**Background**

Technical schools and training centres teach pick-and-place on benches that are too small for an industrial robot. They need a small three-axis desktop robot arm with a suction cup. Students will program it, knock it and switch it off in mid-move.

**Goals**

- Carry 0.5 kg on the cup at a reach of 400 mm from the vertical axis.
- Keep the cup pointing straight down in every position.
- Pick from the table top anywhere between 250 and 330 mm from the vertical axis.
- Turn through at least 270° about the vertical axis.
- Move each axis at 80°/s.
- Return to a taught point within ±1.5 mm.

**Constraints**

- The base stands on a free bench area of 200 × 200 mm. With the arm facing forward, the machine is at most 280 mm wide, for storage on shelves.
- Mass without the control box: at most 6 kg, so that one student can carry it.
- It stands free on a bench with full load. Where it may be knocked, it must be possible to fix it down from above.
- A power cut at full load must not damage it.
- A control box with supply and axis controllers stands apart and is developed alongside. It gives 24 V and at most 150 W. One protected lead joins it to the arm.
- Surroundings: −10 to 50 °C, indoors, some dust.
- Volume: 1,000 a year.
- Cost aim: 450 euros to make, without the control box.
- The maker is a mid-sized equipment builder with turning, milling, sheet cutting, bending, welding and its own assembly. Its regular suppliers cover castings, mouldings, extrusions, springs, gears, circuit boards, coatings and standard parts.

**Design reasoning**

**1. What half a kilogram at 400 mm asks**

I take 200 mm from shoulder to elbow, 170 mm to the wrist and 40 mm on to the cup. The angle between the arms stays between 25° and 155°, short of both dead centres. At 155° the wrist is 361 mm from the shoulder, so the cup reaches 401 mm.

The load on the cup is 0.5 × 9.81 = 4.9 N. A 20 mm bellows cup rated at 11 N holds it.

**2. Motors stay off the arm**

The obvious layout puts the elbow's motor at the elbow. Motor and reducer weigh 0.59 kg, which adds 0.59 × 9.81 × 0.2 = 1.16 N m at the shoulder. That would use up the whole drive (see 3). So two drives face each other on the shoulder axis. The left one swings the upper arm. The right one turns a 38 mm crank, and a rod parallel to the upper arm moves an equal tail on the forearm.

This also relieves the shoulder. The forearm's load acts there only at the elbow's 200 mm lever, not at 400 mm.

**3. One drive, three times**

Torque needed, using estimated link masses:

- Shoulder, arm nearly level: payload 0.98 N m, forearm and wrist (0.35 kg) 0.69 N m, upper arm about 0.38 N m. Together 2.05 N m, and about 2.2 N m on a 0.5 s ramp.
- Elbow, forearm level: 0.83 N m from the payload, about 1.2 N m in all.
- Base: the payload needs 0.5 × 0.4² × 2.8 rad/s² = 0.22 N m, and arm and turret about as much again.

A 42 mm stepper of 0.4 N m with a 10:1 planetary reducer holds 0.4 × 10 × 0.9 = 3.6 N m. I expect 3.15 N m at pull-out at 80°/s, which is 133 rpm at the motor. The reducer is rated at 5 N m.

Servos with encoders and brakes would give more certainty, but the cost aim decides for steppers. A 60 mm motor would add reserve, but the machine would then be 2 × (37.5 + 46 + 60) = 287 mm wide. The 40 mm motor gives 247 mm.

A full step is 0.18°, or 1.26 mm at 400 mm, so the controllers must microstep.

**4. A level cup without a fourth motor**

A wrist motor needs another controller and adds weight beyond the elbow. Two parallelograms do the job instead: a fixed anchor, a 200 mm link, a triangle on the elbow shaft and a 170 mm link to the wrist. The front lever, 20 mm ahead and 44 mm up, still leaves the link a 20 mm lever when the forearm hangs straight down. The link force is then 4.9 × 40 / 20 = 10 N.

**5. Links side by side in 60 mm**

The links are 5 mm plates with 1.2 mm between those that share a pin. Each eye takes two flanged 6 × 10 × 3 bearings. The forearm is two 3 mm plates, 44 mm over both, inside two arm plates 55 mm over both. The cheeks stand 60 mm apart.

An M4 screw in each end of the elbow and wrist shafts clamps the bearings' inner rings against sleeves, so the cup has little side shake.

**6. The crank must not hang on its reducer**

At 25° between rod and crank, a stalled drive loads the rod with 3.6 / 0.038 / sin 25° = 224 N, 22 mm from the reducer's face. The reducer's two bearings are 5.5 mm apart and would see over 900 N. So the crank's hub runs on at its inner end in a 15 mm bearing. A plate that arches over the base motor carries it.

Aluminium grows away from that bearing when warm: 30 K × 11 × 10⁻⁶ × 21 mm = 0.007 mm of a 0.01 mm fit. So the bearing's flange holds it one way, and a shoulder on the hub, 0.8 mm off, the other way.

**7. The turret turns on its own bearings**

The load and arm tip the turret with about 3.4 N m. On the reducer's bearings that is over 600 N each. Two 40 × 52 × 7 bearings with centres 13 mm apart see 3,400 / 13 = 260 N. A 90 N wave spring takes out their play. The reducer's shaft only turns the turret, through a key.

The base motor stands upright between the cheeks and ends 129 mm above the table. That puts the shoulder at 146 mm.

**8. Standing on a small base**

I estimate 3.5 N m tipping the robot in motion. A plate 180 mm square with feet at 150 mm pitch would leave 10 mm all round for fingers, but a robot of 5.2 kg and its load would hold it down with only 5.7 × 9.81 × 0.075 = 4.2 N m, a factor of 1.2. So the plate is 200 mm square with feet at 180 mm pitch, without the room for fingers. Two steel bars of 140 × 20 × 5 mm, 0.11 kg each, are screwed to its sides as ballast and bring the robot to 5.5 kg: 6 × 9.81 × 0.09 = 5.3 N m, a factor of 1.5. The 6 kg limit leaves 0.5 kg for brakes and spring. Brakes that grip in mid-move (see 9) can tip it for an instant with up to 2 × 0.4 × 10 = 8 N m, more than the 5.3 N m that hold it down. How gently they must grip has to be worked out, and switching off at full speed and load tested once they are in. Four 6.6 mm holes take M6 screws from above. The screw heads under the plate lie flush, so it sits flat with its feet off.

**9. When the power goes**

There is no brake, so the arm drops, perhaps onto a hand. Shoulder and elbow motors must each get a spring-applied brake of 0.4 N m, about twice the 2.05 / 10 it has to hold; whether both fit in the 33 mm of width left, and at what cost, has to be worked out. The model that follows still lacks these brakes and the arm's spring, and both hold up its release. Soft 24 mm buffers on the front tie catch arm and crank and can give about 6 mm. Thin, hard buffers stop both axes just past home. Two more on the top arm spacer keep the links from the dead centres. A post on the base plate between two turret posts stops the base a degree past ±150°, which also protects the lead.

**10. Lead, switches and air**

Without encoders, each axis homes on a lever switch set in slots. Twelve motor cores and eight for signals and supply come through one conduit to a junction board inside the rear cover. Pump and release valve sit in the turret. The air tube runs under the arm covers and bows out freely at each joint.

**11. Plates, bars and four shells**

At 1,000 a year, cast or moulded arms would need tools for many shapes. Flat 6061 plates need none: they are laser-cut, then bored or reamed. At the drive's peak of 3.6 N m the left arm plate alone would see about 25 MPa in the 17 mm strip below its windows. 6061-T6 yields at about 240 MPa, so 3 mm is ample for driving; the blow of a fall onto the buffers is still to be calculated. Hubs, pins, ties and sleeves are turned from bar. Only the ABS covers pay for moulds. Their large openings run out to an edge or face along the draw, and their side holes are drilled afterwards, so the moulds need no slides.

**Making**

- Ream both eyes of a link in one set-up.
- Face the reducers' seats to 7.5 mm from the cheeks' inner faces, so sheet thickness does not move the links.
- Turn each hub's main diameter and bore in one chucking.
- Anodise plates, links and wrist block with the fits masked.

**Assembly and service**

1. Fit feet, stop post, home pin and ballast bars to the base plate.
2. Screw the base drive to the turret floor.
3. Stack the shoulder on the left cheek, one link at a time. The right cheek with its drive comes last.
4. Lower the shoulder onto two dowels and screw it from below.
5. Fit the base bearing under the floor. Tighten the spindle's set screw through the housing's side hole.
6. Add pump, board and plugs. Screw the spindle to the base plate.
7. Pass the harness through conduit fitting, rear cover and lock nut, clip it and plug it in. Then fit covers, barb and cup.

For service, the turret turns each cheek screw over an 11 mm hole in the base plate. With covers, board and tie screws off and the crank hub's set screw loose, the right cheek slides away sideways.

**Check against the brief**

- Reach 400 mm: met, 401 mm, but only with the cup about 55 to 115 mm above the table.
- Payload 0.5 kg: missed until the arm has its spring, and then to be tested. Holding has a factor of 1.75 and moving 1.4. The 2.2 N m on the ramp is slightly over the 2.1 N m I rate the drive at. That is a slim reserve for a drive without feedback. A spring must carry 0.5 N m of the level arm's own weight, which leaves 2.2 − 0.5 = 1.7 N m; its place has to be worked out.
- Cup level: met by equal link lengths, 200 and 170 mm, apart from bearing play. Each 0.1 mm of play at the 20 mm lever tilts the cup by 0.3°, so it must be measured.
- Table pick 250 to 330 mm: met, 221 to 374 mm.
- Turn 270°: met, 300°.
- 80°/s: to be tested with load, once the spring has brought the shoulder below its rated 2.1 N m.
- ±1.5 mm: to be tested. Reducer play is the risk, and there is no feedback. At 400 mm the band of 3 mm is 0.43°, so the base's reducer must be ordered with clearly less play than that.
- Bench area: met, 200 mm square, with nothing to spare. Width: met, 247 mm, but open with brakes. Mass: met, 5.5 kg, but open with brakes and spring, which may add 0.5 kg.
- Standing free: to be tested. The estimated factor is 1.5 without the brakes' jolt (see 8), so bolt it down where it may be knocked.
- Fixing from above: met, with four M6 screws that the turret's front uncovers in turn. One protected lead: met, with one conduit.
- Power cut: missed until the brakes are in, and then to be tested. Until then the arm falls, and users must be warned.
- 24 V, 150 W: to be tested. Pump and valve take 4.5 W, and the brakes will draw more on top; the motors' heat decides.
- −10 to 50 °C and dust: to be tested. The ball bearings are shielded.
- 1,000 a year: not shown yet. The processes need tools only for the covers, but the machining and assembly hours for about 20 a week are still to be added up.
- 450 euros: not costed, which must be done before release. Steppers, the passive wrist and laser-cut plates serve it; two brakes and a spring work against it.

design.py (build123d, millimetres) builds the pieces and their assembly, and ends with product, the parts list, where each made piece names the folder of its shop programs. Its other words: bodies: what moves as one, the first standing still; joins: how the copies of a body hold; joints: a tree, each at 0 in the pose drawn; loops: pins that close a linkage; couples: gears, screws, belts and cables; followers: pushed along until they touch; cables: drawn only; order: each copy with the way it comes from, and how far; show: about six seconds of the product at work; yearly: how many are made in a year; spec: the ratings, loads, sizes and flows of such a product; drives: what moves each axis; tools: tool points with their payload; unit: two parts of one bought reducer or screw; tolerances: datums, sizes and fits that matter, by piece. Part 1 of 3:

FILE: design.py
"""Three-axis desktop robot arm with a suction cup: 400 mm reach, 0.5 kg payload."""
import math
from functools import cache

from build123d import *


# ---- Axes. The arm reaches toward +y; elevations are degrees above +y, about +x.
SHOULDER_Z = 146
UPPER_ARM, FOREARM, TOOL_AHEAD = 200, 170, 40  # shoulder to elbow, elbow to wrist, wrist to cup
ARM_UP, FOREARM_UP = 75, -55
CRANK = 38  # crank and forearm tail
REAR_LEVER, FRONT_LEVER = (-31, 25), (20, 44)  # short sides of the two levelling parallelograms
BASE_TRAVEL = 150  # to each side
ARM_LOW, ARM_HIGH, FOREARM_LOW, FOREARM_HIGH = 5, 95, -90, 0  # 90 degrees each, short of the stretched dead centre
OVERRUN, HOME_OVERRUN = 1, 0.2  # degrees from the end of a range to its buffer; less where a switch is pressed head-on
FOLDED, STRETCHED = 25, 155  # least and greatest angle between the arms
RATIO = 10

# ---- Threads, holes and fits
PITCH = {2: 0.4, 3: 0.5, 4: 0.7, 5: 0.8}
CLEAR = {3: 3.4, 4: 4.5}
TAP_DEPTH = {3: 7, 4: 10}  # of blind threads
SINK_D, CBORE_D = 6.8, 8  # M3 countersink, M4 counterbore
LEAD = 0.3  # lead-in chamfer
SLIP, TIGHT = 0.01, 0.03  # off or on the shaft
PILOT_L, PILOT_PLAY, PILOT_SEAT = 2.2, 0.03, 3  # spigots on ties and sleeves, and the depth of their blind seats
RING_PLAY, COVER_PLAY = 0.25, 0.2  # room for the thickness of rolled sheet, and for cut and moulded edges
SETTING, M2_SLOT, M2_WASHER = 1.2, 2.7, (5, 2.2, 0.3)  # the slots set switches and trip pin by this much each way

# ---- Base
BASE, BASE_T, BASE_R = 200, 6, 8
FOOT_PITCH, FOOT_D, FOOT_SOLE, FOOT_H, FOOT_SEAT = 180, 15, 12.5, 8, 2.2
BASE_TOP = FOOT_H + BASE_T
BASE_CBORE = 2.4  # the screw heads lie flush, so that with its feet off the plate lies flat on a bench
FIXING_PITCH, FIXING_D = 100, 6.6  # for four M6 button heads from above; the turret clears them, and its front uncovers each in turn
ACCESS_HOLE, ACCESS_D = (48, 0), 11  # the turret turns each cheek screw over it
BALLAST_W, BALLAST_L, BALLAST_T, BALLAST_X, BALLAST_PITCH = 20, 140, 5, 85, 100  # a bar on each side; the turret's covers pass 1.6 mm above

# ---- Base axis: two 40 x 52 x 7 bearings on a fixed spindle
# The outer rings are clamped on their spacer. A wave spring presses the upper inner ring down with 90 N, which sets the pair back to back
# without play; the greatest tipping moment, 3.4 N m, pushes that ring up with about 60 N.
SLEW_D, SLEW_OD, SLEW_B, SLEW_GAP = 40, 52, 7, 6
SLEW_INNER_LAND, SLEW_OUTER_LAND = 43.5, 48.5  # shoulders that touch one ring only
SPINDLE_FOOT, SPINDLE_PILOT, SPINDLE_PILOT_H, SPINDLE_PCD = 2.5, 20, 3, 30
SPINDLE_TAPS = {3: 9.5, 4: 8}  # depths in its top and its foot
SPINDLE_SET_TURN, SET_WAY, SET_THREAD_R = 112.5, 4.3, 12  # its set screw, reached through housing and spacer, and where the thread begins
WAVE_OD, WAVE_ID, WAVE_T, WAVE_HIGH, WAVE_FREE = 46.6, 39.2, 0.6, 2.2, 3.94  # wave spring, fitted and free
CAP_D, CAP_T, CAP_SPIGOT_D, CAP_SINK, CAP_BORE = 47, 1.2, 39, 1.5, 14  # the spigot reaches CAP_SINK into the upper bearing
CAP_SPIGOT = CAP_SINK + WAVE_HIGH
CLAMP_GAP = 0.5  # the housing bears on the rings, never on the floor
HOUSING_D, HOUSING_LIP, HOUSING_PCD, HOUSING_CBORE = 74, 1.5, 64, 6.3
SLEW_STACK = 2 * SLEW_B + SLEW_GAP
SLEW_Z = BASE_TOP + SPINDLE_FOOT
SPINDLE_H = SPINDLE_FOOT + SLEW_STACK - CAP_SINK
SPINDLE_SET_Z = SLEW_Z + SLEW_STACK / 2
POST_R, POST_L = 44, 20  # circle and length of the base axis's stop posts
HOME_PIN_R, HOME_PIN_D, HOME_PIN_SEAT = 52, 3, 2.98  # ISO 2338 pin that trips the base's switch at 0.6 mm a degree, and takes no blows

# ---- Turret frame
FLOOR_T, FLOOR_SEAT, FLOOR_POCKET, FLOOR_CBORE = 8, 1.5, 5.4, 4.5
FLOOR_Z = SLEW_Z + SLEW_STACK - FLOOR_SEAT
FLOOR_TOP = FLOOR_Z + FLOOR_T
HOUSING_H = FLOOR_Z - CLAMP_GAP - SLEW_Z + HOUSING_LIP
WIRE_HOLE, WIRE_HOLE_D, WIRE_CBORE = (54, -66), 8, 14
GROMMET_BORE, GROMMET_OD, GROMMET_WEB, GROMMET_LIP = 5, 12, 1.5, 1.8
CHEEK_IN, CHEEK_T, CHEEK_TOP = 30, 8, 25
CHEEK_OUT = CHEEK_IN + CHEEK_T
DRIVE_SEAT, DRIVE_SEAT_D = 7.5, 37  # the reducer's seat is faced to this thickness from the cheek's inner face
DRIVE_X = CHEEK_IN + DRIVE_SEAT
CHEEK_REAR, CHEEK_FRONT, CHEEK_FOOT = -46, 42, FLOOR_TOP - SHOULDER_Z
CHEEK_SCREWS, CHEEK_DOWELS = (-36, 32), (-22, 18)  # along the foot; only the left cheek has dowels, and the ties set the right one
DOWEL_D, DOWEL_L, DOWEL_UP = 4, 12, 6  # ISO 2338
DOWEL_SEAT, DOWEL_SLIP, DOWEL_SLOT = 3.98, 4.03, 5.5  # reamed to press and to slip
TIE_D, TIE_PILOT, REAR_TIE_D = 8, 6, 9
LOWER_TIE = (-32, -80)  # from the shoulder
# The bearer arches over the base motor and carries the inner end of the crank's hub, so that the elbow's reducer has no overhung load
BEARER_R, BEARER_HAUNCH, BEARER_ARCH, BEARER_EYES, BEARER_SLIP = 13.5, (31, -9, 6), (23, -19, -3.5), (6, 8), 8.1

# ---- Buffers: polyurethane sleeves, bonded on
BUFFER_D, BUFFER_L, BOND = 12, 8, 0.05  # on the base's post
HOME_BUFFER_D, HEEL = 10, 35  # thin and hard: they stall a drive one degree past home, and its switch has travel for 1.4
FRONT_BUFFER_D, CHIN = 24, 32  # thick and soft: they catch arm and crank in a drop, and have room to give 6 mm
FOLD_BUFFER_D, FOLD_BUFFER_L = 25, 12  # on the top spacer: the forearm meets them a degree past FOLDED, and the push rod a degree past STRETCHED

# ---- Drives: NEMA 17 stepper with a 10:1 planetary reducer
MOTOR_S, MOTOR_L, MOTOR_FRONT, MOTOR_REAR = 42.3, 40, 8, 9
MOTOR_CORNER, STATOR_CORNER, MOTOR_CLOCK = 3.5, 6, 45
MOTOR_HOLES, MOTOR_PILOT, MOTOR_PILOT_H, MOTOR_SHAFT, MOTOR_SHAFT_L = 31, 22, 2, 5, 24  # NEMA 17 face
LEADS_Z, LEADS_HOLE = -34.5, (7, 3)  # where the leads leave the rear cap
BUSH_W, BUSH_L, BUSH_T, BUSH_R = 11, 6, 1, 0.8  # the moulded bush round them
ROTOR_D, YOKE_D, POLE_W, POLE_SHOE, COIL_T = 26, 38, 4, 1.2, 2.5  # eight wound poles
MOTOR_BEARING_OD, REDUCER_BEARING_OD, UNIT_BEARING_B = 16, 21, 5  # 625ZZ in the motor, 6801ZZ in the reducer
MOTOR_BEARINGS, REDUCER_BEARINGS = (-6, -38), (-5.5, -11)  # their lower faces
ADAPTER_T, BARREL_D, BARREL_L, NOSE_D, NOSE_L = 5, 42, 29, 36, 12
REDUCER_L = ADAPTER_T + BARREL_L + NOSE_L
REDUCER_PCD, REDUCER_PILOT, OUTPUT_D, OUTPUT_L = 28, 22, 8, 24
COLLAR_D, COLLAR_H = 12, 3  # the output shaft's shoulder, on which each hub is pushed home
KEY_B, KEY_H, KEY_L, KEY_CHAMFER = 3, 3, 16, 0.2  # DIN 6885 A 3 x 3 x 16
KEY_AT, KEY_FLOOR, KEYWAY_TO = 14, 2.2, 5.4
TIE_X, STRAP_W, STRAP_T, LEADS_R = 46, 3.6, 1.2, 23  # cable ties on the reducers' noses

# ---- The stack of links across the arm: x of each left face
PLATE_T, LINK_T, LINK_GAP = 3, 5, 1.2
ARM_IN, FOREARM_IN = 24.5, 19
ARM_OUT, FOREARM_OUT = ARM_IN + PLATE_T, FOREARM_IN + PLATE_T
LINK_STEP = LINK_T + LINK_GAP
PUSH_ROD_X = FOREARM_IN - LINK_STEP
CRANK_X = PUSH_ROD_X - LINK_STEP
REAR_LINK_X = -15
ANCHOR_X, TRIANGLE_X, FRONT_LINK_X = REAR_LINK_X - LINK_STEP, REAR_LINK_X + LINK_STEP, REAR_LINK_X + 2 * LINK_STEP

# ---- Pivots: MF106ZZ flanged bearings on 6 mm pins, DIN 6799 rings
PIVOT_D, PIVOT_OD, PIVOT_B, PIVOT_FLANGE, PIVOT_FLANGE_T = 6, 10, 3, 11.2, 0.6
PIVOT_SEAT = PIVOT_OD - SLIP  # N7
PIN_D, PIN_HEAD, PIN_HEAD_T = 7, 11, 0.8
RING_D, RING_OD, RING_T, RING_GROOVE, RING_END = 4, 9, 0.7, 0.75, 1
SLEEVE_D, SLEEVE_BORE = 8, 6.1
SLEEVE_FLANGE, SLEEVE_NOSE = 10, 1.3  # a sleeve that bears on aluminium is wider there, and only its nose touches the inner ring
M4_WASHER = (9, 4.3, 0.8)  # ISO 7089, under the elbow's screws
SHAFT_SHORT = 0.6  # elbow and wrist shafts are this much shorter than their stacks, so that their screws clamp the inner rings
SPOT_D, EYE_T = 12, 4.5  # the triangle's eye is faced to this from its back, so that its two bearings, 4.8 together, always bear on each other
EYE_R, ROD_W = 12, 10

# ---- Shoulder hubs
HUB_FLANGE, HUB_FLANGE_T, HUB_PCD, HUB_BOSS, HUB_JOURNAL = 28, 4, 22, 17, 15
HUB_END_X = DRIVE_X - COLLAR_H
HUB_FLOAT, STUB_L = 0.5, 8.5  # the crank's hub floats in both its bearings: the right arm plate's, and the bearer's on its stub
STUB_SHOULDER, STUB_FLOAT = 16, 0.8  # a shoulder between the hub's screw heads keeps the bearer's bearing in its seat
HUB_BEARING_OD, HUB_BEARING_B, HUB_BEARING_FLANGE, HUB_BEARING_FLANGE_T = 21, 4, 23, 0.8  # F6702ZZ
HUB_BEARING_SEAT = HUB_BEARING_OD - SLIP  # M7
SHOULDER_FLANGE_T, SHOULDER_BOSS_L, SHOULDER_SET_X, CRANK_SET_X, CRANK_HUB_TURN = 5, 7, -16, 19.5, -45
CRANK_RELIEF, CRANK_RELIEF_L = 12, 18.5
CRANK_BOSS_R, CRANK_EYE_R, CRANK_PAD_R, CRANK_TAIL = 14.5, 8, 4, 38
TOE_HOLLOW, TOE_HOLLOW_R = (26, -10), 6  # along the toe; it clears the base motor while the buffer gives
TRIP_PIN, TRIP_D, TRIP_L = (39.5, 18.4), 6, 10  # on the crank's pad, to press the elbow's switch

# ---- Arm plates: x along the link, y toward its cover
ARM_R, ARM_BACK = 18, 45
ARM_SPACER_D, FOREARM_SPACER_D, BAY = 7, 6, 44  # spacers, and the pitch of the truss
SPACER_PILOT, SPACER_PILOT_L, SPACER_SEAT, SPACER_LEAD = 4.6, 1.4, 1.6, 0.15  # spigots in blind seats line up the upper arm's plates
ARM_SPACERS = [*[(47 + k * BAY, -8) for k in range(2)], (137, -2)]
FOREARM_SPACERS = [(50 + k * BAY, y) for k, y in enumerate((0, 0, -5))]  # the last clears the wrist block while the crank's buffer gives
FOREARM_BACK, TAIL_R = 58, 9

# ---- Arm covers: middle along the link, length, height of the eaves, screw pitch
ARM_COVER_AT, ARM_COVER_L, ARM_EAVES, ARM_COVER_SCREWS = 110, 130, 49, 90
FOREARM_COVER_AT, FOREARM_COVER_L, FOREARM_EAVES, FOREARM_COVER_SCREWS = 76, 120, 62, 80
SKIN, RIDGE, HIP, SKIRT, SKIRT_SCREW, SKIRT_RAKE = 1.5, 11, 30, 15, 8, 8
WINDOW_W, WINDOW_L, WINDOW_IN = 7, 14, 11  # for the air tube, measured from each end

# ---- Wrist
WRIST_W, WRIST_HUB_R, WRIST_EYE_R = 28, 7, 9
WRIST_SOLE, WRIST_DECK, WRIST_NOSE = -25, -15, 47
CUP_D, CUP_H, CUP_HEX, CUP_HEX_H, PORT_D = 20, 25, 10, 10, 5
BARB_H, TUBE_D = 18, 6
SEAL_OD, SEAL_T, SEAL_GAP = 8, 0.5, 0.4  # flat seals under barb and cup, free and squeezed

# ---- Turret covers
WALL, END_WALL, EDGE_R = 2.5, 3, 2
DRAFT, SHUT_OFF = 1, 3  # degrees on the walls and on the edges of openings
COVER_HALF, COVER_REAR, COVER_LOW, COVER_KNEE, COVER_HIGH, COVER_LEAN = 69, -80, 22, 120, 168, 8
SLOT_W, SLOT_REAR = 66, -71
NOTCH_Y, NOTCH_Z, TUBE_EXIT = -24, 118, (-61, -28)  # round the reducers; the air tube's notch
COVER_FRONT, FRONT_KNEE, FRONT_LEAN, SEAM = 58, 96, 6, 0.3
SKIRT_R, SKIRT_OFFSET = 60, 5  # opening in the bottom, clear of the stop post
COVER_SCREWS = (-48, -12, 12, 42)  # along each side
COVER_SCREW_Z = FLOOR_Z + FLOOR_T / 2
RIB_X, RIB_H, RIB_T, RIB_TOP, RIB_LEAD = 45, 6, 1.6, 114, 3
PANEL_W, PANEL_H, PANEL_R, PANEL_T, PANEL_Z, PANEL_GAP = 128, 89, 6, 0.5, 69.5, 0.5
GLAND_X, GLAND_Z, GLAND_THREAD, GLAND_HOLE, GLAND_L, GLAND_SOCKET = -16, 60, 25, 25.4, 25, 18  # M25 x 1.5 for AD21.2 conduit
LAMP_Z, LAMP_HOLE = 110, 3.2
CONDUIT_D, CONDUIT_ROOT, CONDUIT_BORE, CONDUIT_PITCH = 21.2, 18.6, 17, 3.2

# ---- Switches, air parts and junction board
SWITCH_L, SWITCH_H, SWITCH_T, SWITCH_BELOW, SWITCH_PITCH, SWITCH_HOLE = 19.8, 10.2, 6.4, 2.9, 9.5, 2.35  # case and its holes
SWITCH_HX, SWITCH_HY, SWITCH_REACH, SWITCH_LIFT, SWITCH_WIDE = -8.6, 7.6, 16, 12.5, 3.6  # lever and its hinge
SWITCH_ROLLER, SWITCH_RISE, SWITCH_PX, SWITCH_PD = 4.8, 3.4, -2.5, 2  # roller and plunger
SWITCH_TX, SWITCH_TERM_W, SWITCH_TERM_L, SWITCH_TERM_T, SWITCH_EYE = (-8, 0.8, 8), 3.2, 6.4, 0.5, 1.6  # terminals
SWITCH_CREST, SWITCH_FULL = 9.8, 10.5  # the lever's angle as the base's pin passes it, and at the end of its travel; it trips at 7 degrees
ARM_SWITCH = (-32, -36.3)  # from the shoulder; both switches trip at the range's end, and keep 1 mm of travel for the buffers
STRIP_L, STRIP_W, STRIP_T = 15, 5, 3  # nut strip behind the switches
PUMP_D, PUMP_Y, PUMP_Z, PUMP_MOTOR_L, PUMP_HEAD_L, PUMP_PORT = 22, 15, 58, 27, 20, 5
CLIP_T, CLIP_LINER, CLIP_Y = 0.8, 1.5, 29
PUMP_CLIP_D, PUMP_CLIP_SCREW = PUMP_D - 0.5, 19  # closed, its rubber is squeezed by a sixth
HARNESS_D, HARNESS_SCREW, HARNESS_Y, HARNESS_SPACER, CORE_D = 7, 12, -61.5, (10, 5.3, 10), 1.4  # the clip that relieves the cores
VALVE_Y, VALVE_Z, VALVE_W, VALVE_H, VALVE_HOLES = -32, 91, 15, 20, [(-4.5, -6.5), (4.5, 6.5)]
NOZZLE_D, NOZZLE_L = 4.3, 7
BOARD_W, BOARD_H, BOARD_T, BOARD_Z = 110, 44, 1.6, 110
STANDOFF_M, STANDOFF_PITCH, STANDOFF_L, STANDOFF_STUD, STANDOFF_AF, STANDOFF_DEPTH = 3, 0.5, 6, 6, 5.5, 4.5
BOARD_HOLES = [(s * (CHEEK_IN + CHEEK_T / 2), y) for s in (-1, 1) for y in (-6, 17)]
XH_PITCH, XH_DEEP, XH_HIGH, XH_PLUG_OUT = 2.5, 9.2, 6.1, 1.6  # JST XH, side entry
ROW, COLUMN = BOARD_H / 2 - XH_DEEP, BOARD_W / 2 - XH_DEEP
SOCKETS = {  # ways, middle of the pin row, turn
    "J1": (12, (-18, -ROW), 0),  # motor cores from the control box
    "J2": (8, (11, -ROW), 0),  # supply and signals from the control box
    "J3": (4, (29.6, -ROW), 0),  # base motor
    "J4": (4, (-47, ROW), 180),  # shoulder motor
    "J5": (4, (47, ROW), 180),  # elbow motor
    "J6": (4, (43.2, -ROW), 0),  # shoulder and elbow switches
    "J7": (2, (COLUMN, -2), 90),  # base switch
    "J8": (2, (-COLUMN, -5), -90),  # pump
    "J9": (2, (-COLUMN, 4), -90),  # valve
}


def turned(point, angle):
    c, s = math.cos(math.radians(angle)), math.sin(math.radians(angle))
    return (point[0] * c - point[1] * s, point[0] * s + point[1] * c)


def polar(radius, angle):
    return turned((radius, 0), angle)


def plus(*points):
    return tuple(map(sum, zip(*points)))


def circle_of(pcd, start=45):
    return [polar(pcd / 2, start + 90 * k) for k in range(4)]


def inside_half(y):
    """Half the width inside the turret covers, which are widest at their seam."""
    return COVER_HALF - WALL + (-COVER_REAR - abs(y)) * math.tan(math.radians(DRAFT))


# ---- Places that follow from the sizes
CRANK_UP = FOREARM_UP + 180
SHOULDER = (0, SHOULDER_Z)
ELBOW = plus(SHOULDER, polar(UPPER_ARM, ARM_UP))
WRIST = plus(ELBOW, polar(FOREARM, FOREARM_UP))
CRANK_PIN, TAIL_PIN = plus(SHOULDER, polar(CRANK, CRANK_UP)), plus(ELBOW, polar(CRANK, CRANK_UP))
ANCHOR_PIN, REAR_PIN = plus(SHOULDER, REAR_LEVER), plus(ELBOW, REAR_LEVER)
FRONT_PIN, WRIST_PIN = plus(ELBOW, FRONT_LEVER), plus(WRIST, FRONT_LEVER)
REAR_STOP = turned((-ARM_R - HOME_BUFFER_D / 2, HEEL), ARM_HIGH + HOME_OVERRUN)  # under the upper arm's heel
FRONT_STOP = turned((CHIN, -ARM_R - FRONT_BUFFER_D / 2), ARM_LOW - OVERRUN)  # under its front edge
PAD_REACH, TOE_REACH = HOME_BUFFER_D / 2 + CRANK_PAD_R, FRONT_BUFFER_D / 2 + CRANK_PAD_R
CRANK_PAD = turned(plus(REAR_STOP, polar(PAD_REACH, 135)), -180 - FOREARM_HIGH - HOME_OVERRUN)
STOP_R = math.hypot(*FRONT_STOP)
TAIL_LEAD = math.degrees(math.atan2(FRONT_STOP[1], FRONT_STOP[0]) + math.acos((CRANK_TAIL**2 + STOP_R**2 - TOE_REACH**2) / (2 * CRANK_TAIL * STOP_R)))
TOE_TURN = TAIL_LEAD - 180 - FOREARM_LOW + OVERRUN
CRANK_TOE = polar(CRANK_TAIL, TOE_TURN)
POST_ANGLE = BASE_TRAVEL + OVERRUN + 2 * math.degrees(math.asin((BUFFER_D + TIE_D) / 4 / POST_R))
BASE_POST, TURRET_POSTS = (0, POST_R), [polar(POST_R, 90 + s * POST_ANGLE) for s in (-1, 1)]
HOME_PIN, HOME_PIN_L = (0, HOME_PIN_R), BASE_T + POST_L
ROLLER_AT_CREST = plus((SWITCH_HX, SWITCH_HY), turned((SWITCH_REACH, SWITCH_RISE), SWITCH_LIFT - SWITCH_CREST))
BASE_SWITCH_TURN = -BASE_TRAVEL
BASE_SWITCH = plus(polar(HOME_PIN_R + (HOME_PIN_D + SWITCH_ROLLER) / 2, 90 - BASE_TRAVEL),
                   turned((-ROLLER_AT_CREST[0], ROLLER_AT_CREST[1]), BASE_SWITCH_TURN))
BASE_SWITCH_HOLES = [plus(BASE_SWITCH, polar(s * SWITCH_PITCH / 2, BASE_SWITCH_TURN)) for s in (-1, 1)]
ARM_SWITCH_HOLES = [plus(ARM_SWITCH, (s * SWITCH_PITCH / 2, 0)) for s in (-1, 1)]
FEET = [(sx * FOOT_PITCH / 2, sy * FOOT_PITCH / 2) for sx in (-1, 1) for sy in (-1, 1)]
FLOOR_SCREWS = [(s * (CHEEK_IN + CHEEK_T / 2), y) for s in (-1, 1) for y in CHEEK_SCREWS]
FLOOR_DOWELS = [(-CHEEK_IN - CHEEK_T / 2, y) for y in CHEEK_DOWELS]
BASE_SCREWS = [*circle_of(SPINDLE_PCD), BASE_POST]
BALLAST_SCREWS = [(sx * BALLAST_X, sy * BALLAST_PITCH / 2) for sx in (-1, 1) for sy in (-1, 1)]
VALVE_SCREWS = [(VALVE_Y + y, VALVE_Z - SHOULDER_Z + z) for y, z in VALVE_HOLES]
CLIP_HOLE, HARNESS_HOLE = (CLIP_Y, PUMP_Z + PUMP_CLIP_SCREW - SHOULDER_Z), (GLAND_X - HARNESS_SCREW, HARNESS_Y)
STANDOFF_HEIGHTS = sorted({BOARD_Z - SHOULDER_Z + y for _, y in BOARD_HOLES})
ARM_COVER_HOLES = [(ARM_COVER_AT + s * ARM_COVER_SCREWS / 2, ARM_EAVES - SKIRT_SCREW) for s in (-1, 1)]
FOREARM_COVER_HOLES = [(FOREARM_COVER_AT + s * FOREARM_COVER_SCREWS / 2, FOREARM_EAVES - SKIRT_SCREW) for s in (-1, 1)]
PAIR_W = LINK_T + 2 * PIVOT_FLANGE_T  # over a pair of pivot bearings
FOREARM_SEAT = FOREARM_IN - PIVOT_FLANGE_T  # inner face of a forearm bearing; with the flanges inside, no sheet's thickness sets a stack
FOREARM_FACE = FOREARM_SEAT + PIVOT_B  # its outer face
END_SLEEVE, WRIST_SLEEVE = ARM_IN - FOREARM_FACE, FOREARM_SEAT - WRIST_W / 2
LEFT_SLEEVE = FOREARM_SEAT + TRIANGLE_X - PIVOT_FLANGE_T
RIGHT_SLEEVE = 2 * FOREARM_SEAT - LEFT_SLEEVE - 2 * PIVOT_B
ANCHOR_SLEEVE = CHEEK_IN + ANCHOR_X
BEARER_X = ANCHOR_X + LINK_T + ANCHOR_SLEEVE
CRANK_STOP = CRANK_X - BEARER_X
CRANK_BOSS_L = ARM_IN - HUB_BEARING_FLANGE_T - HUB_FLOAT - CRANK_X
PUMP_X = -CHEEK_OUT - CLIP_T - CLIP_LINER - PUMP_CLIP_D / 2
HARNESS_Z = FLOOR_TOP + HARNESS_SPACER[2] + CLIP_T + CLIP_LINER + HARNESS_D / 2
UP, DOWN = (Align.CENTER, Align.CENTER, Align.MIN), (Align.CENTER, Align.CENTER, Align.MAX)


# ---- Sketch and hole helpers
def wrap(*circles):
    """The face inside a line drawn anticlockwise round circles (x, y, r); r < 0 is a hollow corner, 0 a sharp one."""
    normals, edges = [], []
    for (x0, y0, r0), (x1, y1, r1) in zip(circles, circles[1:] + circles[:1]):
        normals.append(math.degrees(math.atan2(y1 - y0, x1 - x0) - math.acos((r0 - r1) / math.hypot(x1 - x0, y1 - y0))))
    on = lambda circle, angle: plus(circle[:2], polar(circle[2], angle))
    for k, circle in enumerate(circles):
        a, b = normals[k - 1], normals[k]
        if circle[2]:
            sweep_angle = (b - a) % 360 if circle[2] > 0 else -((a - b) % 360)
            edges.append(Edge.make_three_point_arc(on(circle, a), on(circle, a + sweep_angle / 2), on(circle, b)))
        edges.append(Edge.make_line(on(circle, b), on(circles[(k + 1) % len(circles)], b)))
    return Face(Wire(edges))


def truss(first, count, low, high):
    """Rounded triangular windows, half a bay apart, pointing down and up in turn."""
    for k in range(count):
        x, half, r = first + k * BAY / 2, 8.5, 4
        yield wrap((x - half, low, r), (x + half, low, r), (x, high, r)) if k % 2 else wrap((x, low, r), (x + half, high, r), (x - half, high, r))


def at(points, z, facing=1):
    """Places for holes that enter a face at z, which looks up (1) or down (-1)."""
    return Locations(*[Plane((*p, z), z_dir=(0, 0, facing)) for p in points])


def seat(d):
    """A reamed through hole with its lead-in."""
    CounterSinkHole(d / 2, d / 2 + LEAD, counter_sink_angle=90)


def tie_seat():
    """A screw's hole, with a reamed seat for a tie's spigot."""
    CounterBoreHole(CLEAR[4] / 2, TIE_PILOT / 2 - 0.1, PILOT_SEAT + 0.5)
    Cylinder(TIE_PILOT / 2, PILOT_SEAT, align=DOWN, mode=Mode.SUBTRACT)
    Cone(TIE_PILOT / 2, TIE_PILOT / 2 + LEAD, LEAD, align=DOWN, mode=Mode.SUBTRACT)


def radial(radius, z):
    """The place of a hole that enters at that radius, in line with the spindle's set screw."""
    return Locations(Plane((*polar(radius, SPINDLE_SET_TURN), z), z_dir=(*polar(1, SPINDLE_SET_TURN), 0)))


def blind(d, depth):
    """A drilled hole with its 118 degree point."""
    Cylinder(d / 2, depth, align=DOWN, mode=Mode.SUBTRACT)
    with Locations((0, 0, -depth)):
        Cone(0, d / 2, 0.3 * d, align=DOWN, mode=Mode.SUBTRACT)


def tapped(d, depth):
    """A blind thread, drilled three pitches deeper."""
    Cylinder(d / 2, depth, align=DOWN, mode=Mode.SUBTRACT)
    blind(d - PITCH[d], depth + 3 * PITCH[d])


def turn(*profile):
    """Revolves the (diameter, z) profile about z into the part being built."""
    revolve(Face(Wire.make_polygon([(d / 2, 0, z) for d, z in profile])), Axis.Z)


def setting_slots(points, width, angle):
    """Through slots at that angle to x."""
    with BuildSketch() as slots:
        with Locations(*points):
            SlotOverall(width + 2 * SETTING, width, rotation=angle)
    extrude(slots.sketch, CHEEK_T, mode=Mode.SUBTRACT)


def keyed_bore():
    """For a reducer's shaft and the 3 mm key that comes with it; the keyway is broached P9, so that the key sits tight."""
    Hole(OUTPUT_D / 2)
    Box(KEYWAY_TO, KEY_B, 200, align=(Align.MIN, Align.CENTER, Align.CENTER), mode=Mode.SUBTRACT)


def ring_end(z):
    """Profile of a 6 mm shaft's end beyond the face at z: groove, then a short land."""
    d, z = PIVOT_D - SLIP, z + RING_PLAY + RING_T - RING_GROOVE / 2
    a, b = z - RING_GROOVE / 2, z + RING_GROOVE / 2
    return [(d, a - LEAD), (d - 2 * LEAD, a), (RING_D, a), (RING_D, b), (d, b), (d, b + RING_END - LEAD), (d - 2 * LEAD, b + RING_END),
            (0, b + RING_END)]


# ---- Base
def base_outline():
    with BuildSketch() as outline:
        RectangleRounded(BASE, BASE, BASE_R)
        with Locations(ACCESS_HOLE):
            Circle(ACCESS_D / 2, mode=Mode.SUBTRACT)
        with GridLocations(FIXING_PITCH, FIXING_PITCH, 2, 2):
            Circle(FIXING_D / 2, mode=Mode.SUBTRACT)
    return outline.face()


def make_base_plate():
    with BuildPart() as plate:
        extrude(base_outline(), BASE_T)
        chamfer(plate.faces().sort_by(Axis.Z)[-1].outer_wire().edges(), LEAD)
        with at([(0, 0)], BASE_T):
            seat(SPINDLE_PILOT)
        with at([HOME_PIN], BASE_T):
            seat(HOME_PIN_SEAT)
        with at([*BASE_SCREWS, *BALLAST_SCREWS], 0, -1):
            CounterBoreHole(CLEAR[4] / 2, CBORE_D / 2, BASE_CBORE)
        with at(FEET, BASE_T):
            Hole(3 / 2)
    return plate.part


def make_ballast_bar():
    with BuildPart() as bar:
        Box(BALLAST_W, BALLAST_L, BALLAST_T, align=UP)
        chamfer(bar.faces().sort_by(Axis.Z)[-1].outer_wire().edges(), LEAD)
        with GridLocations(0, BALLAST_PITCH, 1, 2):
            Hole(4 / 2)
    return bar.part


def spindle_profile():
    pilot, d = SPINDLE_PILOT - 2 * SLIP, SLEW_D - SLIP
    return [(pilot - 2 * LEAD, -SPINDLE_PILOT_H), (pilot, LEAD - SPINDLE_PILOT_H), (pilot, 0), (SLEW_INNER_LAND, 0), (SLEW_INNER_LAND, SPINDLE_FOOT),
            (d, SPINDLE_FOOT), (d, SPINDLE_H - 2 * LEAD), (d - 4 * LEAD, SPINDLE_H)]


def make_spindle():
    with BuildPart() as spindle:
        turn((0, -SPINDLE_PILOT_H), *spindle_profile(), (0, SPINDLE_H))
        keyed_bore()
        with at([(0, 0)], SPINDLE_H):
            seat(OUTPUT_D)
        with at(circle_of(SPINDLE_PCD), 0, -1):
            tapped(4, SPINDLE_TAPS[4])
        with at(circle_of(SPINDLE_PCD, 0), SPINDLE_H):
            tapped(3, SPINDLE_TAPS[3])
        with radial(SLEW_D / 2, SPINDLE_SET_Z - BASE_TOP):
            Hole(4 / 2, SLEW_D / 2)
            blind(SET_WAY, SLEW_D / 2 - SET_THREAD_R)
    return spindle.part


def cap_profile():
    return [(CAP_SPIGOT_D - 2 * LEAD, -CAP_SPIGOT), (CAP_SPIGOT_D, LEAD - CAP_SPIGOT), (CAP_SPIGOT_D, 0), (CAP_D, 0), (CAP_D, CAP_T)]


def make_spindle_cap():
    with BuildPart() as cap:
        turn((CAP_BORE, -CAP_SPIGOT), *cap_profile(), (CAP_BORE, CAP_T))
        with at(circle_of(SPINDLE_PCD, 0), CAP_T):
            CounterSinkHole(CLEAR[3] / 2, SINK_D / 2, counter_sink_angle=90)
    return cap.part


def housing_bore():
    return [(SLEW_OD + 4 * LEAD, HOUSING_H), (SLEW_OD, HOUSING_H - 2 * LEAD), (SLEW_OD, HOUSING_LIP), (SLEW_OUTER_LAND, HOUSING_LIP),
            (SLEW_OUTER_LAND, 0)]


def make_bearing_housing():
    with BuildPart() as housing:
        turn((HOUSING_D, 0), (HOUSING_D, HOUSING_H), *housing_bore())
        with at(circle_of(HOUSING_PCD), 0, -1):
            CounterBoreHole(CLEAR[4] / 2, CBORE_D / 2, HOUSING_CBORE)
        with radial(HOUSING_D / 2, HOUSING_LIP + SLEW_STACK / 2):
            Hole(CLEAR[4] / 2, HOUSING_D / 2)
    return housing.part


def make_sleeve(d, bore, length):
    with BuildPart() as sleeve:
        Cylinder(d / 2, length, align=UP)
        Hole(bore / 2)
    return sleeve.part


def flanged_profile(length):
    """From the nose at z = 0."""
    return [(SLEEVE_D, 0), (SLEEVE_D, SLEEVE_NOSE), (SLEEVE_FLANGE, SLEEVE_NOSE), (SLEEVE_FLANGE, length)]


def make_flanged_sleeve(length):
    with BuildPart() as sleeve:
        turn((SLEEVE_BORE, 0), *flanged_profile(length), (SLEEVE_BORE, length))
    return sleeve.part


OUTER_SPACER = (SLEW_OD - 0.1, SLEW_OUTER_LAND, SLEW_GAP)


def make_outer_spacer():
    with BuildPart() as spacer:
        add(make_sleeve(*OUTER_SPACER))
        with radial(SLEW_OD / 2, SLEW_GAP / 2):
            Hole(SET_WAY / 2, SLEW_OD / 2)
    return spacer.part


# ---- Turret frame
def floor_outline():
    rear, front, r = COVER_REAR + END_WALL + 0.5, COVER_FRONT - WALL - 0.5, 4
    right = [(inside_half(rear + r) - r - COVER_PLAY, rear + r, r), (inside_half(0) - COVER_PLAY, 0, 0),
             (inside_half(front - r) - r - COVER_PLAY, front - r, r)]
    return wrap(*right, *[(-x, y, r) for x, y, r in right[::-1]])


def make_turret_floor():
    with BuildPart() as floor:
        extrude(floor_outline(), FLOOR_T)
        with at([(0, 0)], 0, -1):
            Hole(SLEW_OD / 2, FLOOR_SEAT)  # the upper bearing centres the floor
            Cone(SLEW_OD / 2, SLEW_OD / 2 + LEAD, LEAD, align=DOWN, mode=Mode.SUBTRACT)
            CounterBoreHole(REDUCER_PILOT / 2, SLEW_OUTER_LAND / 2, FLOOR_POCKET)
        with at(circle_of(REDUCER_PCD, 0), FLOOR_POCKET, -1):
            CounterSinkHole(CLEAR[3] / 2, SINK_D / 2, counter_sink_angle=90)
        with at(FLOOR_SCREWS, 0, -1):
            CounterBoreHole(CLEAR[4] / 2, CBORE_D / 2, FLOOR_CBORE)
        for d, points in ((4, circle_of(HOUSING_PCD)), (DOWEL_SEAT, FLOOR_DOWELS), (CLEAR[4], TURRET_POSTS), (5, [HARNESS_HOLE])):
            with at(points, 0, -1):
                Hole(d / 2)
        with at([WIRE_HOLE], 0, -1):
            CounterBoreHole(WIRE_HOLE_D / 2, WIRE_CBORE / 2, FLOOR_T - GROMMET_WEB)
        setting_slots(BASE_SWITCH_HOLES, M2_SLOT, BASE_SWITCH_TURN + 90)
        with Locations(*[Plane((s * (inside_half(y) + 0.1), y, FLOOR_T / 2), z_dir=(s, 0, 0)) for s in (-1, 1) for y in COVER_SCREWS]):
            tapped(3, TAP_DEPTH[3])
    return floor.part


def cheek_outline(foot=CHEEK_FOOT):
    r = 5
    return wrap((CHEEK_REAR, foot, 0), (CHEEK_FRONT, foot, 0), (CHEEK_FRONT - r, -21, r), (9, CHEEK_TOP - r, r), (-9, CHEEK_TOP - r, r),
                (CHEEK_REAR + r, -14, r))


def cheek(inner_z, facing):
    """What both cheeks share, from the face toward the arm."""
    extrude(cheek_outline(), CHEEK_T)
    with at([(0, 0)], inner_z, facing):
        seat(REDUCER_PILOT)
    with at([(0, 0)], CHEEK_T - inner_z, -facing):
        Hole(DRIVE_SEAT_D / 2, CHEEK_T - DRIVE_SEAT)
    with at(circle_of(REDUCER_PCD), inner_z, facing):
        CounterSinkHole(CLEAR[3] / 2, SINK_D / 2, counter_sink_angle=90)
    with at([FRONT_STOP, LOWER_TIE], inner_z, facing):
        tie_seat()
    with Locations(*[Plane((y, CHEEK_FOOT, CHEEK_T / 2), z_dir=(0, -1, 0)) for y in CHEEK_SCREWS]):
        tapped(4, TAP_DEPTH[4])
    with Locations(*[Plane((CHEEK_REAR, z, CHEEK_T / 2), z_dir=(-1, 0, 0)) for z in STANDOFF_HEIGHTS]):
        tapped(3, TAP_DEPTH[3])


def make_left_cheek():
    with BuildPart() as plate:
        cheek(CHEEK_T, 1)
        with Locations(Plane((CHEEK_DOWELS[0], CHEEK_FOOT, CHEEK_T / 2), z_dir=(0, -1, 0))):
            blind(DOWEL_SLIP, DOWEL_UP + 2)
        with BuildSketch(Plane((CHEEK_DOWELS[1], CHEEK_FOOT, CHEEK_T / 2), x_dir=(1, 0, 0), z_dir=(0, -1, 0))):
            SlotOverall(DOWEL_SLOT, DOWEL_SLIP)  # the second dowel only sets the angle
        extrude(amount=-DOWEL_UP - 0.5, mode=Mode.SUBTRACT)
        with at([REAR_STOP], CHEEK_T):
            tie_seat()
        with at(VALVE_SCREWS, CHEEK_T):
            Hole(3 / 2)
        with at([CLIP_HOLE], CHEEK_T):
            Hole(5 / 2)
    return plate.part


def make_right_cheek():
    with BuildPart() as plate:
        cheek(0, -1)
        setting_slots(ARM_SWITCH_HOLES, M2_SLOT, 90)
    return plate.part


def make_nut_strip():
    with BuildPart() as strip:
        Box(STRIP_L, STRIP_W, STRIP_T, align=UP)
        with GridLocations(SWITCH_PITCH, 0, 2, 1):
            Hole(2 / 2)
    return strip.part


def bar_end(d, pilot=0, z=0, way=-1, reach=PILOT_L):
    """A bar's end at z, from its tip inward: a chamfer, or a spigot for a seat of that diameter."""
    fit = pilot - PILOT_PLAY
    steps = [(fit - 2 * LEAD, reach), (fit, reach - LEAD), (fit, 0), (d, 0)] if pilot else [(d - 2 * LEAD, 0), (d, -LEAD)]
    return [(across, z + way * out) for across, out in steps]


def bar_ends(d, length, low=0, high=0, reach=PILOT_L):
    """Both ends of a bar that is that long between its shoulders; low and high are the seats of its spigots."""
    return bar_end(d, low, reach=reach), bar_end(d, high, length, 1, reach)


def thread_depth(thread, end):
    """A bar's thread goes its full depth past a spigot."""
    return round(TAP_DEPTH[thread] + abs(end[2][1] - end[0][1]), 1) if len(end) > 2 else TAP_DEPTH[thread]


def make_bar(ends, thread, tapped_ends=2):
    """A round bar, tapped at its lower end or at both."""
    low, high = ends
    with BuildPart() as bar:
        turn((0, low[0][1]), *low, *high[::-1], (0, high[0][1]))
        for end, facing in ((low, -1), (high, 1))[:tapped_ends]:
            with at([(0, 0)], end[0][1], facing):
                tapped(thread, thread_depth(thread, end))
    return bar.part


ANCHOR_SEAT = TIE_D - 2 * SLIP, ANCHOR_SLEEVE + LINK_T + 1  # the rear tie passes through the anchor's foot and pins it
FRONT_TIE_ENDS = bar_ends(TIE_D, 2 * CHEEK_IN, TIE_PILOT, TIE_PILOT)
REAR_TIE_ENDS = ([*bar_end(ANCHOR_SEAT[0], TIE_PILOT), ANCHOR_SEAT, (REAR_TIE_D, ANCHOR_SEAT[1])], bar_end(REAR_TIE_D, TIE_PILOT, 2 * CHEEK_IN, 1))
CRANK_STOP_ENDS, POST_ENDS = bar_ends(TIE_D, CRANK_STOP, TIE_PILOT), bar_ends(TIE_D, POST_L)
ANCHOR_SLEEVE_ENDS, ANCHOR_SLEEVE_BORE = bar_ends(TIE_D, ANCHOR_SLEEVE, TIE_PILOT, TIE_PILOT), 4.2


def make_front_tie():
    return make_bar(FRONT_TIE_ENDS, 4)


def make_rear_tie():
    return make_bar(REAR_TIE_ENDS, 4)


def make_crank_stop():
    return make_bar(CRANK_STOP_ENDS, 4, tapped_ends=1)


def make_stop_post():
    return make_bar(POST_ENDS, 4, tapped_ends=1)


def make_anchor_sleeve():
    low, high = ANCHOR_SLEEVE_ENDS
    with BuildPart() as sleeve:
        turn((ANCHOR_SLEEVE_BORE, low[0][1]), *low, *high[::-1], (ANCHOR_SLEEVE_BORE, high[0][1]))
    return sleeve.part


def make_buffer(d, bar, length=BUFFER_L):
    return make_sleeve(d, bar + BOND, length)


def anchor_outline():
    return wrap((*REAR_LEVER, 10), (*REAR_STOP, 8), (*LOWER_TIE, 8))


def make_level_anchor():
    with BuildPart() as anchor:
        extrude(anchor_outline(), LINK_T)
        for d, point in ((PIN_D, REAR_LEVER), (TIE_PILOT, REAR_STOP), (TIE_D, LOWER_TIE)):
            with at([point], 0, -1):
                seat(d)
    return anchor.part


def bearer_outline():
    mirrored = lambda circle: (-circle[0], *circle[1:])
    return wrap((0, 0, BEARER_R), mirrored(BEARER_HAUNCH), (*REAR_STOP, BEARER_EYES[0]), mirrored(BEARER_ARCH), BEARER_ARCH,
                (*FRONT_STOP, BEARER_EYES[1]), BEARER_HAUNCH)


def make_crank_bearer():
    with BuildPart() as bearer:
        extrude(bearer_outline(), LINK_T)
        for d, point in ((HUB_BEARING_SEAT, (0, 0)), (TIE_PILOT, REAR_STOP), (BEARER_SLIP, FRONT_STOP)):
            with at([point], LINK_T):
                seat(d)
    return bearer.part


# ---- Shoulder hubs and crank
def shoulder_hub_profile():
    d, z = HUB_JOURNAL - 2 * SLIP, ARM_IN - HUB_END_X
    return [(d - 2 * LEAD, z), (d, z + LEAD), (d, 0), (HUB_FLANGE, 0), (HUB_FLANGE, SHOULDER_FLANGE_T), (HUB_BOSS, SHOULDER_FLANGE_T),
            (HUB_BOSS, SHOULDER_FLANGE_T + SHOULDER_BOSS_L)]


def crank_hub_profile():
    boss, d, z, stub = HUB_BOSS - 2 * SLIP, HUB_JOURNAL - SLIP, HUB_END_X - CRANK_X, -HUB_FLANGE_T - STUB_L
    step = BEARER_X + LINK_T + HUB_BEARING_FLANGE_T + STUB_FLOAT - CRANK_X
    return [(d - 2 * LEAD, stub), (d, stub + LEAD), (d, step), (STUB_SHOULDER, step), (STUB_SHOULDER, -HUB_FLANGE_T),
            (HUB_FLANGE, -HUB_FLANGE_T), (HUB_FLANGE, 0), (boss, 0), (boss, CRANK_BOSS_L - LEAD), (boss - 2 * LEAD, CRANK_BOSS_L),
            (d, CRANK_BOSS_L), (d, z - LEAD), (d - 2 * LEAD, z)]


def hub(profile, hole, set_z):
    turn((0, profile[0][1]), *profile, (0, profile[-1][1]))
    keyed_bore()
    with at(circle_of(HUB_PCD), 0):
        Hole(hole / 2)
    with Locations(Plane((0, -HUB_BOSS / 2, set_z), z_dir=(0, -1, 0))):
        Hole(4 / 2, HUB_BOSS / 2)


def make_shoulder_hub():
    with BuildPart() as part:
        hub(shoulder_hub_profile(), 3, SHOULDER_SET_X + ARM_IN)
        with at([(0, 0)], ARM_IN - HUB_END_X, -1):
            seat(OUTPUT_D)
    return part.part


def make_crank_hub():
    with BuildPart() as part:
        hub(crank_hub_profile(), CLEAR[3], CRANK_SET_X - CRANK_X)
        with at([(0, 0)], HUB_END_X - CRANK_X):
            seat(OUTPUT_D)
        with at([(0, 0)], -HUB_FLANGE_T - STUB_L, -1):
            blind(CRANK_RELIEF, CRANK_RELIEF_L - 0.3 * (CRANK_RELIEF - OUTPUT_D))  # keeps the broached length short
    return part.part


def crank_outline():
    return wrap((CRANK, 0, CRANK_EYE_R), (*CRANK_PAD, CRANK_PAD_R), (25, 21, -8), (0, 0, CRANK_BOSS_R),
                (*turned(TOE_HOLLOW, TOE_TURN), -TOE_HOLLOW_R), (*CRANK_TOE, CRANK_PAD_R), (18, -19, -7))  # pad and toe meet the buffers


def make_crank():
    with BuildPart() as crank:
        extrude(crank_outline(), LINK_T)
        for d, point in ((HUB_BOSS, (0, 0)), (PIN_D, (CRANK, 0))):
            with at([point], 0, -1):
                seat(d)
        with at(circle_of(HUB_PCD, 45 + CRANK_HUB_TURN), 0, -1):
            Hole(3 / 2)
        setting_slots([TRIP_PIN], CLEAR[3], 90)
    return crank.part


# ---- Links
def arm_outline():
    with BuildSketch() as outline:
        add(wrap((0, 0, ARM_R), (UPPER_ARM, 0, ARM_R), (UPPER_ARM + 27, 18, 6), (UPPER_ARM + 6, ARM_BACK - 4, 4), (5 - ARM_R, ARM_BACK - 5, 5)))
        windows, short = [list(truss(ARM_SPACERS[0][0], 6, low, 30)) for low in (3, 11)]
        add([*windows[:4], short[4], windows[5]], mode=Mode.SUBTRACT)  # the one over the top spacer is shorter
    return outline.face()


def arm_plate(shoulder_bore, inner_z, facing):
    extrude(arm_outline(), PLATE_T)
    for d, point in ((shoulder_bore, (0, 0)), (PIVOT_D, (UPPER_ARM, 0))):
        with at([point], inner_z, facing):
            seat(d)
    with at(ARM_SPACERS, inner_z, facing):
        CounterBoreHole(CLEAR[3] / 2, SPACER_PILOT / 2, SPACER_SEAT)
        Cone(SPACER_PILOT / 2, SPACER_PILOT / 2 + SPACER_LEAD, SPACER_LEAD, align=DOWN, mode=Mode.SUBTRACT)
    with at(ARM_COVER_HOLES, inner_z, facing):
        Hole(3 / 2)


def make_left_arm_plate():
    with BuildPart() as plate:
        arm_plate(HUB_JOURNAL, PLATE_T, 1)
        with at(circle_of(HUB_PCD), PLATE_T):
            Hole(CLEAR[3] / 2)
    return plate.part


def make_right_arm_plate():
    with BuildPart() as plate:
        arm_plate(HUB_BEARING_SEAT, 0, -1)
    return plate.part


def forearm_outline(tail):
    ends = [(FOREARM_COVER_AT + s * (FOREARM_COVER_L / 2 - 4), FOREARM_BACK - 4, 4) for s in (1, -1)]
    with BuildSketch() as outline:
        add(wrap((0, 0, EYE_R), (FOREARM, 0, 10), *ends, (-23, 29, 5), *[(-CRANK, 0, TAIL_R)] * tail))
        add(list(truss(FOREARM_SPACERS[0][0] - BAY, 6, 11, 43))[1:], mode=Mode.SUBTRACT)
    return outline.face()


def forearm_plate(inner_z, facing, tail):
    extrude(forearm_outline(tail), PLATE_T)
    with at([(0, 0), (FOREARM, 0)], inner_z, facing):
        seat(PIVOT_SEAT)
    for d, points in ((CLEAR[3], FOREARM_SPACERS), (3, FOREARM_COVER_HOLES)):
        with at(points, inner_z, facing):
            Hole(d / 2)


def make_left_forearm_plate():
    with BuildPart() as plate:
        forearm_plate(PLATE_T, 1, tail=False)
    return plate.part


def make_right_forearm_plate():
    with BuildPart() as plate:
        forearm_plate(0, -1, tail=True)
        with at([(-CRANK, 0)], PLATE_T):
            seat(PIN_D)
    return plate.part


def rod_outline(length):
    with BuildSketch() as outline:
        with Locations((0, 0), (length, 0)):
            Circle(EYE_R)
        Rectangle(length, ROD_W, align=(Align.MIN, Align.CENTER))
        fillet(outline.vertices().filter_by(lambda v: abs(abs(v.Y) - ROD_W / 2) < 0.01), EYE_R)
    return outline.face()


def make_rod(length):
    with BuildPart() as rod:
        extrude(rod_outline(length), LINK_T)
        with at([(0, 0), (length, 0)], LINK_T):
            seat(PIVOT_SEAT)
    return rod.part


def make_long_rod():
    """Push rod and rear level link."""
    return make_rod(UPPER_ARM)


def make_front_link():
    return make_rod(FOREARM)

def triangle_outline():
    with BuildSketch() as outline:
        add(wrap((0, 0, EYE_R), (*FRONT_LEVER, EYE_R), (*REAR_LEVER, EYE_R)))
        with Locations(tuple(v / 3 for v in plus(FRONT_LEVER, REAR_LEVER))):
            Circle(9, mode=Mode.SUBTRACT)
    return outline.face()


def make_elbow_triangle():
    with BuildPart() as triangle:
        extrude(triangle_outline(), LINK_T)
        with at([(0, 0)], LINK_T):
            Hole(SPOT_D / 2, LINK_T - EYE_T)
        for d, points, z in ((PIVOT_SEAT, [(0, 0)], EYE_T), (PIN_D, [REAR_LEVER, FRONT_LEVER], LINK_T)):
            with at(points, z):
                seat(d)
    return triangle.part


ARM_SPACER_ENDS = bar_ends(ARM_SPACER_D, 2 * ARM_IN, SPACER_PILOT, SPACER_PILOT, SPACER_PILOT_L)
FOREARM_SPACER_ENDS = bar_ends(FOREARM_SPACER_D, 2 * FOREARM_IN)


def make_arm_spacer():
    return make_bar(ARM_SPACER_ENDS, 3)


def make_forearm_spacer():
    return make_bar(FOREARM_SPACER_ENDS, 3)


def pin_profile(grip):
    """Head, a shank pressed through a plate of that thickness, and the journal for two bearings."""
    shank, z = PIN_D + TIGHT, grip + LINK_GAP - PIVOT_FLANGE_T
    return [(0, -PIN_HEAD_T), (PIN_HEAD, -PIN_HEAD_T), (PIN_HEAD, 0), (shank, 0), (shank, z - LEAD), (shank - LEAD, z),
            (PIVOT_D - SLIP, z), *ring_end(z + PAIR_W)]


def make_pivot_pin():
    with BuildPart() as pin:
        turn(*pin_profile(LINK_T))
    return pin.part


def make_tail_pin():
    with BuildPart() as pin:
        turn(*pin_profile(PLATE_T))
    return pin.part


ELBOW_SHAFT_ENDS, WRIST_SHAFT_ENDS = [bar_ends(PIVOT_D - SLIP, 2 * half - SHAFT_SHORT) for half in (ARM_OUT, FOREARM_FACE)]


def make_elbow_shaft():
    return make_bar(ELBOW_SHAFT_ENDS, 4)


def make_wrist_shaft():
    return make_bar(WRIST_SHAFT_ENDS, 4)


def make_end_sleeve():
    return make_flanged_sleeve(END_SLEEVE)


def make_wrist_sleeve():
    return make_flanged_sleeve(WRIST_SLEEVE)


def make_left_sleeve():
    return make_sleeve(SLEEVE_D, SLEEVE_BORE, LEFT_SLEEVE)


def make_right_sleeve():
    return make_sleeve(SLEEVE_D, SLEEVE_BORE, RIGHT_SLEEVE)


def wrist_outline(lever):
    r, x = 3, WRIST_NOSE - 3
    return wrap((0, 0, WRIST_HUB_R), (20, WRIST_SOLE + r, r), (x, WRIST_SOLE + r, r), (x, WRIST_DECK - r, r), (23, WRIST_DECK + 7, -7),
                *[(*FRONT_LEVER, WRIST_EYE_R)] * lever)


def make_wrist_block():
    with BuildPart() as block:
        extrude(wrist_outline(lever=False), WRIST_W / 2, both=True)
        extrude(Plane.XY.offset(TRIANGLE_X) * (wrist_outline(lever=True) - wrist_outline(lever=False)), LINK_T)
        with at([(0, 0)], WRIST_W / 2):
            seat(PIVOT_D)
        with at([FRONT_LEVER], TRIANGLE_X + LINK_T):
            seat(PIN_D)
        with Locations(Plane((TOOL_AHEAD, WRIST_DECK, 0), z_dir=(0, 1, 0))):
            Hole(PORT_D / 2, WRIST_DECK - WRIST_SOLE + 1)  # M5 for cup and barb
    return block.part


# ---- Arm covers: x along the link, z toward the ridge, the eaves at z = 0
def hipped(length, half, drop):
    """A hipped roof over skirts, with its roof lowered by drop."""
    lean, shut = math.tan(math.radians(DRAFT / 2)), math.tan(math.radians(SHUT_OFF))
    end = length / 2
    across = [(half + lean * (SKIRT - drop), -SKIRT), (half, -drop), (0, RIDGE - drop)]
    along = [(end + shut * SKIRT, -SKIRT), (end, 0), (end - HIP, RIDGE)] if not drop else [(end + HIP, -SKIRT), (end + HIP, -RIDGE - drop), (end - HIP, RIDGE - drop)]
    with BuildPart() as roof:
        with BuildSketch(Plane.YZ) as section:
            Polygon(*across, *[(-y, z) for y, z in across[1::-1]], align=None)
            fillet(section.vertices().group_by(Axis.Y)[1], EDGE_R - drop)
        extrude(amount=length, both=True)
        with BuildSketch(Plane.XZ):
            Polygon(*along, *[(-x, z) for x, z in along[::-1]], align=None)
        extrude(amount=2 * half, both=True, mode=Mode.INTERSECT)
    return roof.part


def skirt_rakes(length):
    """What is cut from both ends of the skirts."""
    with BuildPart() as rakes:
        with BuildSketch(Plane.XZ):
            Polygon((length / 2 + 1, -SKIN), (length / 2 - SKIRT_RAKE, -SKIRT), (length, -SKIRT), (length, -SKIN), align=None)
            mirror(about=Plane.YZ)
        extrude(amount=length, both=True)
    return rakes.part


def arm_cover_shell(length, inside):
    """The cover as moulded; inside: half the width over the plates."""
    with BuildPart() as cover:
        add(hipped(length, inside + SKIN, 0))
        add(hipped(length, inside, SKIN + 0.1), mode=Mode.SUBTRACT)
        add(skirt_rakes(length), mode=Mode.SUBTRACT)
        with BuildSketch(Plane.XY.offset(RIDGE)):
            with GridLocations(length - 2 * WINDOW_IN, 0, 2, 1):
                SlotOverall(WINDOW_L, WINDOW_W)
        extrude(amount=-SKIRT, taper=-DRAFT, mode=Mode.SUBTRACT)
    return cover.part


def make_link_cover(length, inside, screws):
    with BuildPart() as cover:
        add(arm_cover_shell(length, inside))
        with Locations(*[Plane((s * screws / 2, 0, -SKIRT_SCREW), z_dir=(0, 1, 0)) for s in (-1, 1)]):
            Hole(CLEAR[3] / 2)
    return cover.part


def make_arm_cover():
    return make_link_cover(ARM_COVER_L, ARM_OUT, ARM_COVER_SCREWS)


def make_forearm_cover():
    return make_link_cover(FOREARM_COVER_L, FOREARM_OUT, FOREARM_COVER_SCREWS)


# ---- Turret covers, about the base axis at table level
def hood(end, seam, top, knee, lean, wall=0, end_wall=0):
    """A drafted box from its end face to the seam; above the knee the end face leans in."""
    way, slope = math.copysign(1, seam - end), math.tan(math.radians(DRAFT))
    half = inside_half(end) + WALL - wall
    y0, y1 = end + way * end_wall, seam + way * bool(wall)
    low, high = COVER_LOW + (abs(end) + COVER_REAR) * slope + wall, top - wall
    with BuildPart() as box:
        for y in (y0, y1):
            grow = abs(y - end) * slope
            with BuildSketch(Plane.XZ.offset(-y)):
                with Locations((0, (low + high) / 2)):
                    Rectangle(2 * (half + grow), high - low + 2 * grow)
        loft(ruled=True)
        with BuildSketch(Plane.YZ):
            Polygon((y0, knee), (y0 + 2 * way * lean, 2 * top - knee), (y0, 2 * top - knee), align=None)
        extrude(amount=2 * half, both=True, mode=Mode.SUBTRACT)
        fillet(box.edges().filter_by(lambda e: abs(e.center().Y - y1) > 0.01), 0.8 if wall else EDGE_R)
    return box.part


def skirt_opening(way):
    with Locations((0, way * SKIRT_OFFSET, COVER_LOW + 2 * WALL)):
        Cylinder(SKIRT_R, COVER_HIGH, align=DOWN)


def top_slot(x, end, width, z):
    """A slot through a cover's top at z, which widens from its end to the seam."""
    r, way = min(width / 2 - 0.5, 3), math.copysign(1, end)
    mouth = width / 2 + (abs(end) + 1) * math.tan(math.radians(SHUT_OFF))
    corners = [(x + way * (width / 2 - r), end - way * r, r), (x - way * (width / 2 - r), end - way * r, r), (x - way * mouth, -way, 0),
               (x + way * mouth, -way, 0)]
    extrude(Plane.XY.offset(z - 2 * WALL) * wrap(*corners), COVER_HIGH)


def rear_cover_openings():
    """For the arm, the air tube, the reducers and the base bearing."""
    with BuildPart() as openings:
        top_slot(0, SLOT_REAR, SLOT_W, COVER_HIGH + 1)
        top_slot(TUBE_EXIT[0], TUBE_EXIT[1] - (TUBE_D + 1) / 2, TUBE_D + 1, COVER_HIGH + 1)
        notch = wrap((NOTCH_Y + 6, NOTCH_Z + 7, 6), (1, NOTCH_Z, 0), (1, 2 * COVER_HIGH, 0), (NOTCH_Y, 2 * COVER_HIGH, 0))
        extrude(Plane.YZ * notch, 2 * COVER_HALF, both=True)
        skirt_opening(1)
    return openings.part


def front_cover_openings():
    """For the cheeks with the front tie's screws and buffers, and for the base bearing."""
    with BuildPart() as openings:
        top_slot(0, math.ceil(FRONT_STOP[0] + FRONT_BUFFER_D / 2), 2 * CHEEK_OUT + 11, NOTCH_Z)
        skirt_opening(-1)
    return openings.part


def rear_cover_outside():
    with BuildPart() as outside:
        add(hood(COVER_REAR, 0, COVER_HIGH, COVER_KNEE, COVER_LEAN))
        with BuildSketch(Plane.XZ.offset(-COVER_REAR)):
            with Locations((0, PANEL_Z)):
                RectangleRounded(PANEL_W + 2 * PANEL_GAP, PANEL_H + 2 * PANEL_GAP, PANEL_R + PANEL_GAP)
        extrude(amount=-PANEL_T, taper=SHUT_OFF, mode=Mode.SUBTRACT)
    return outside.part
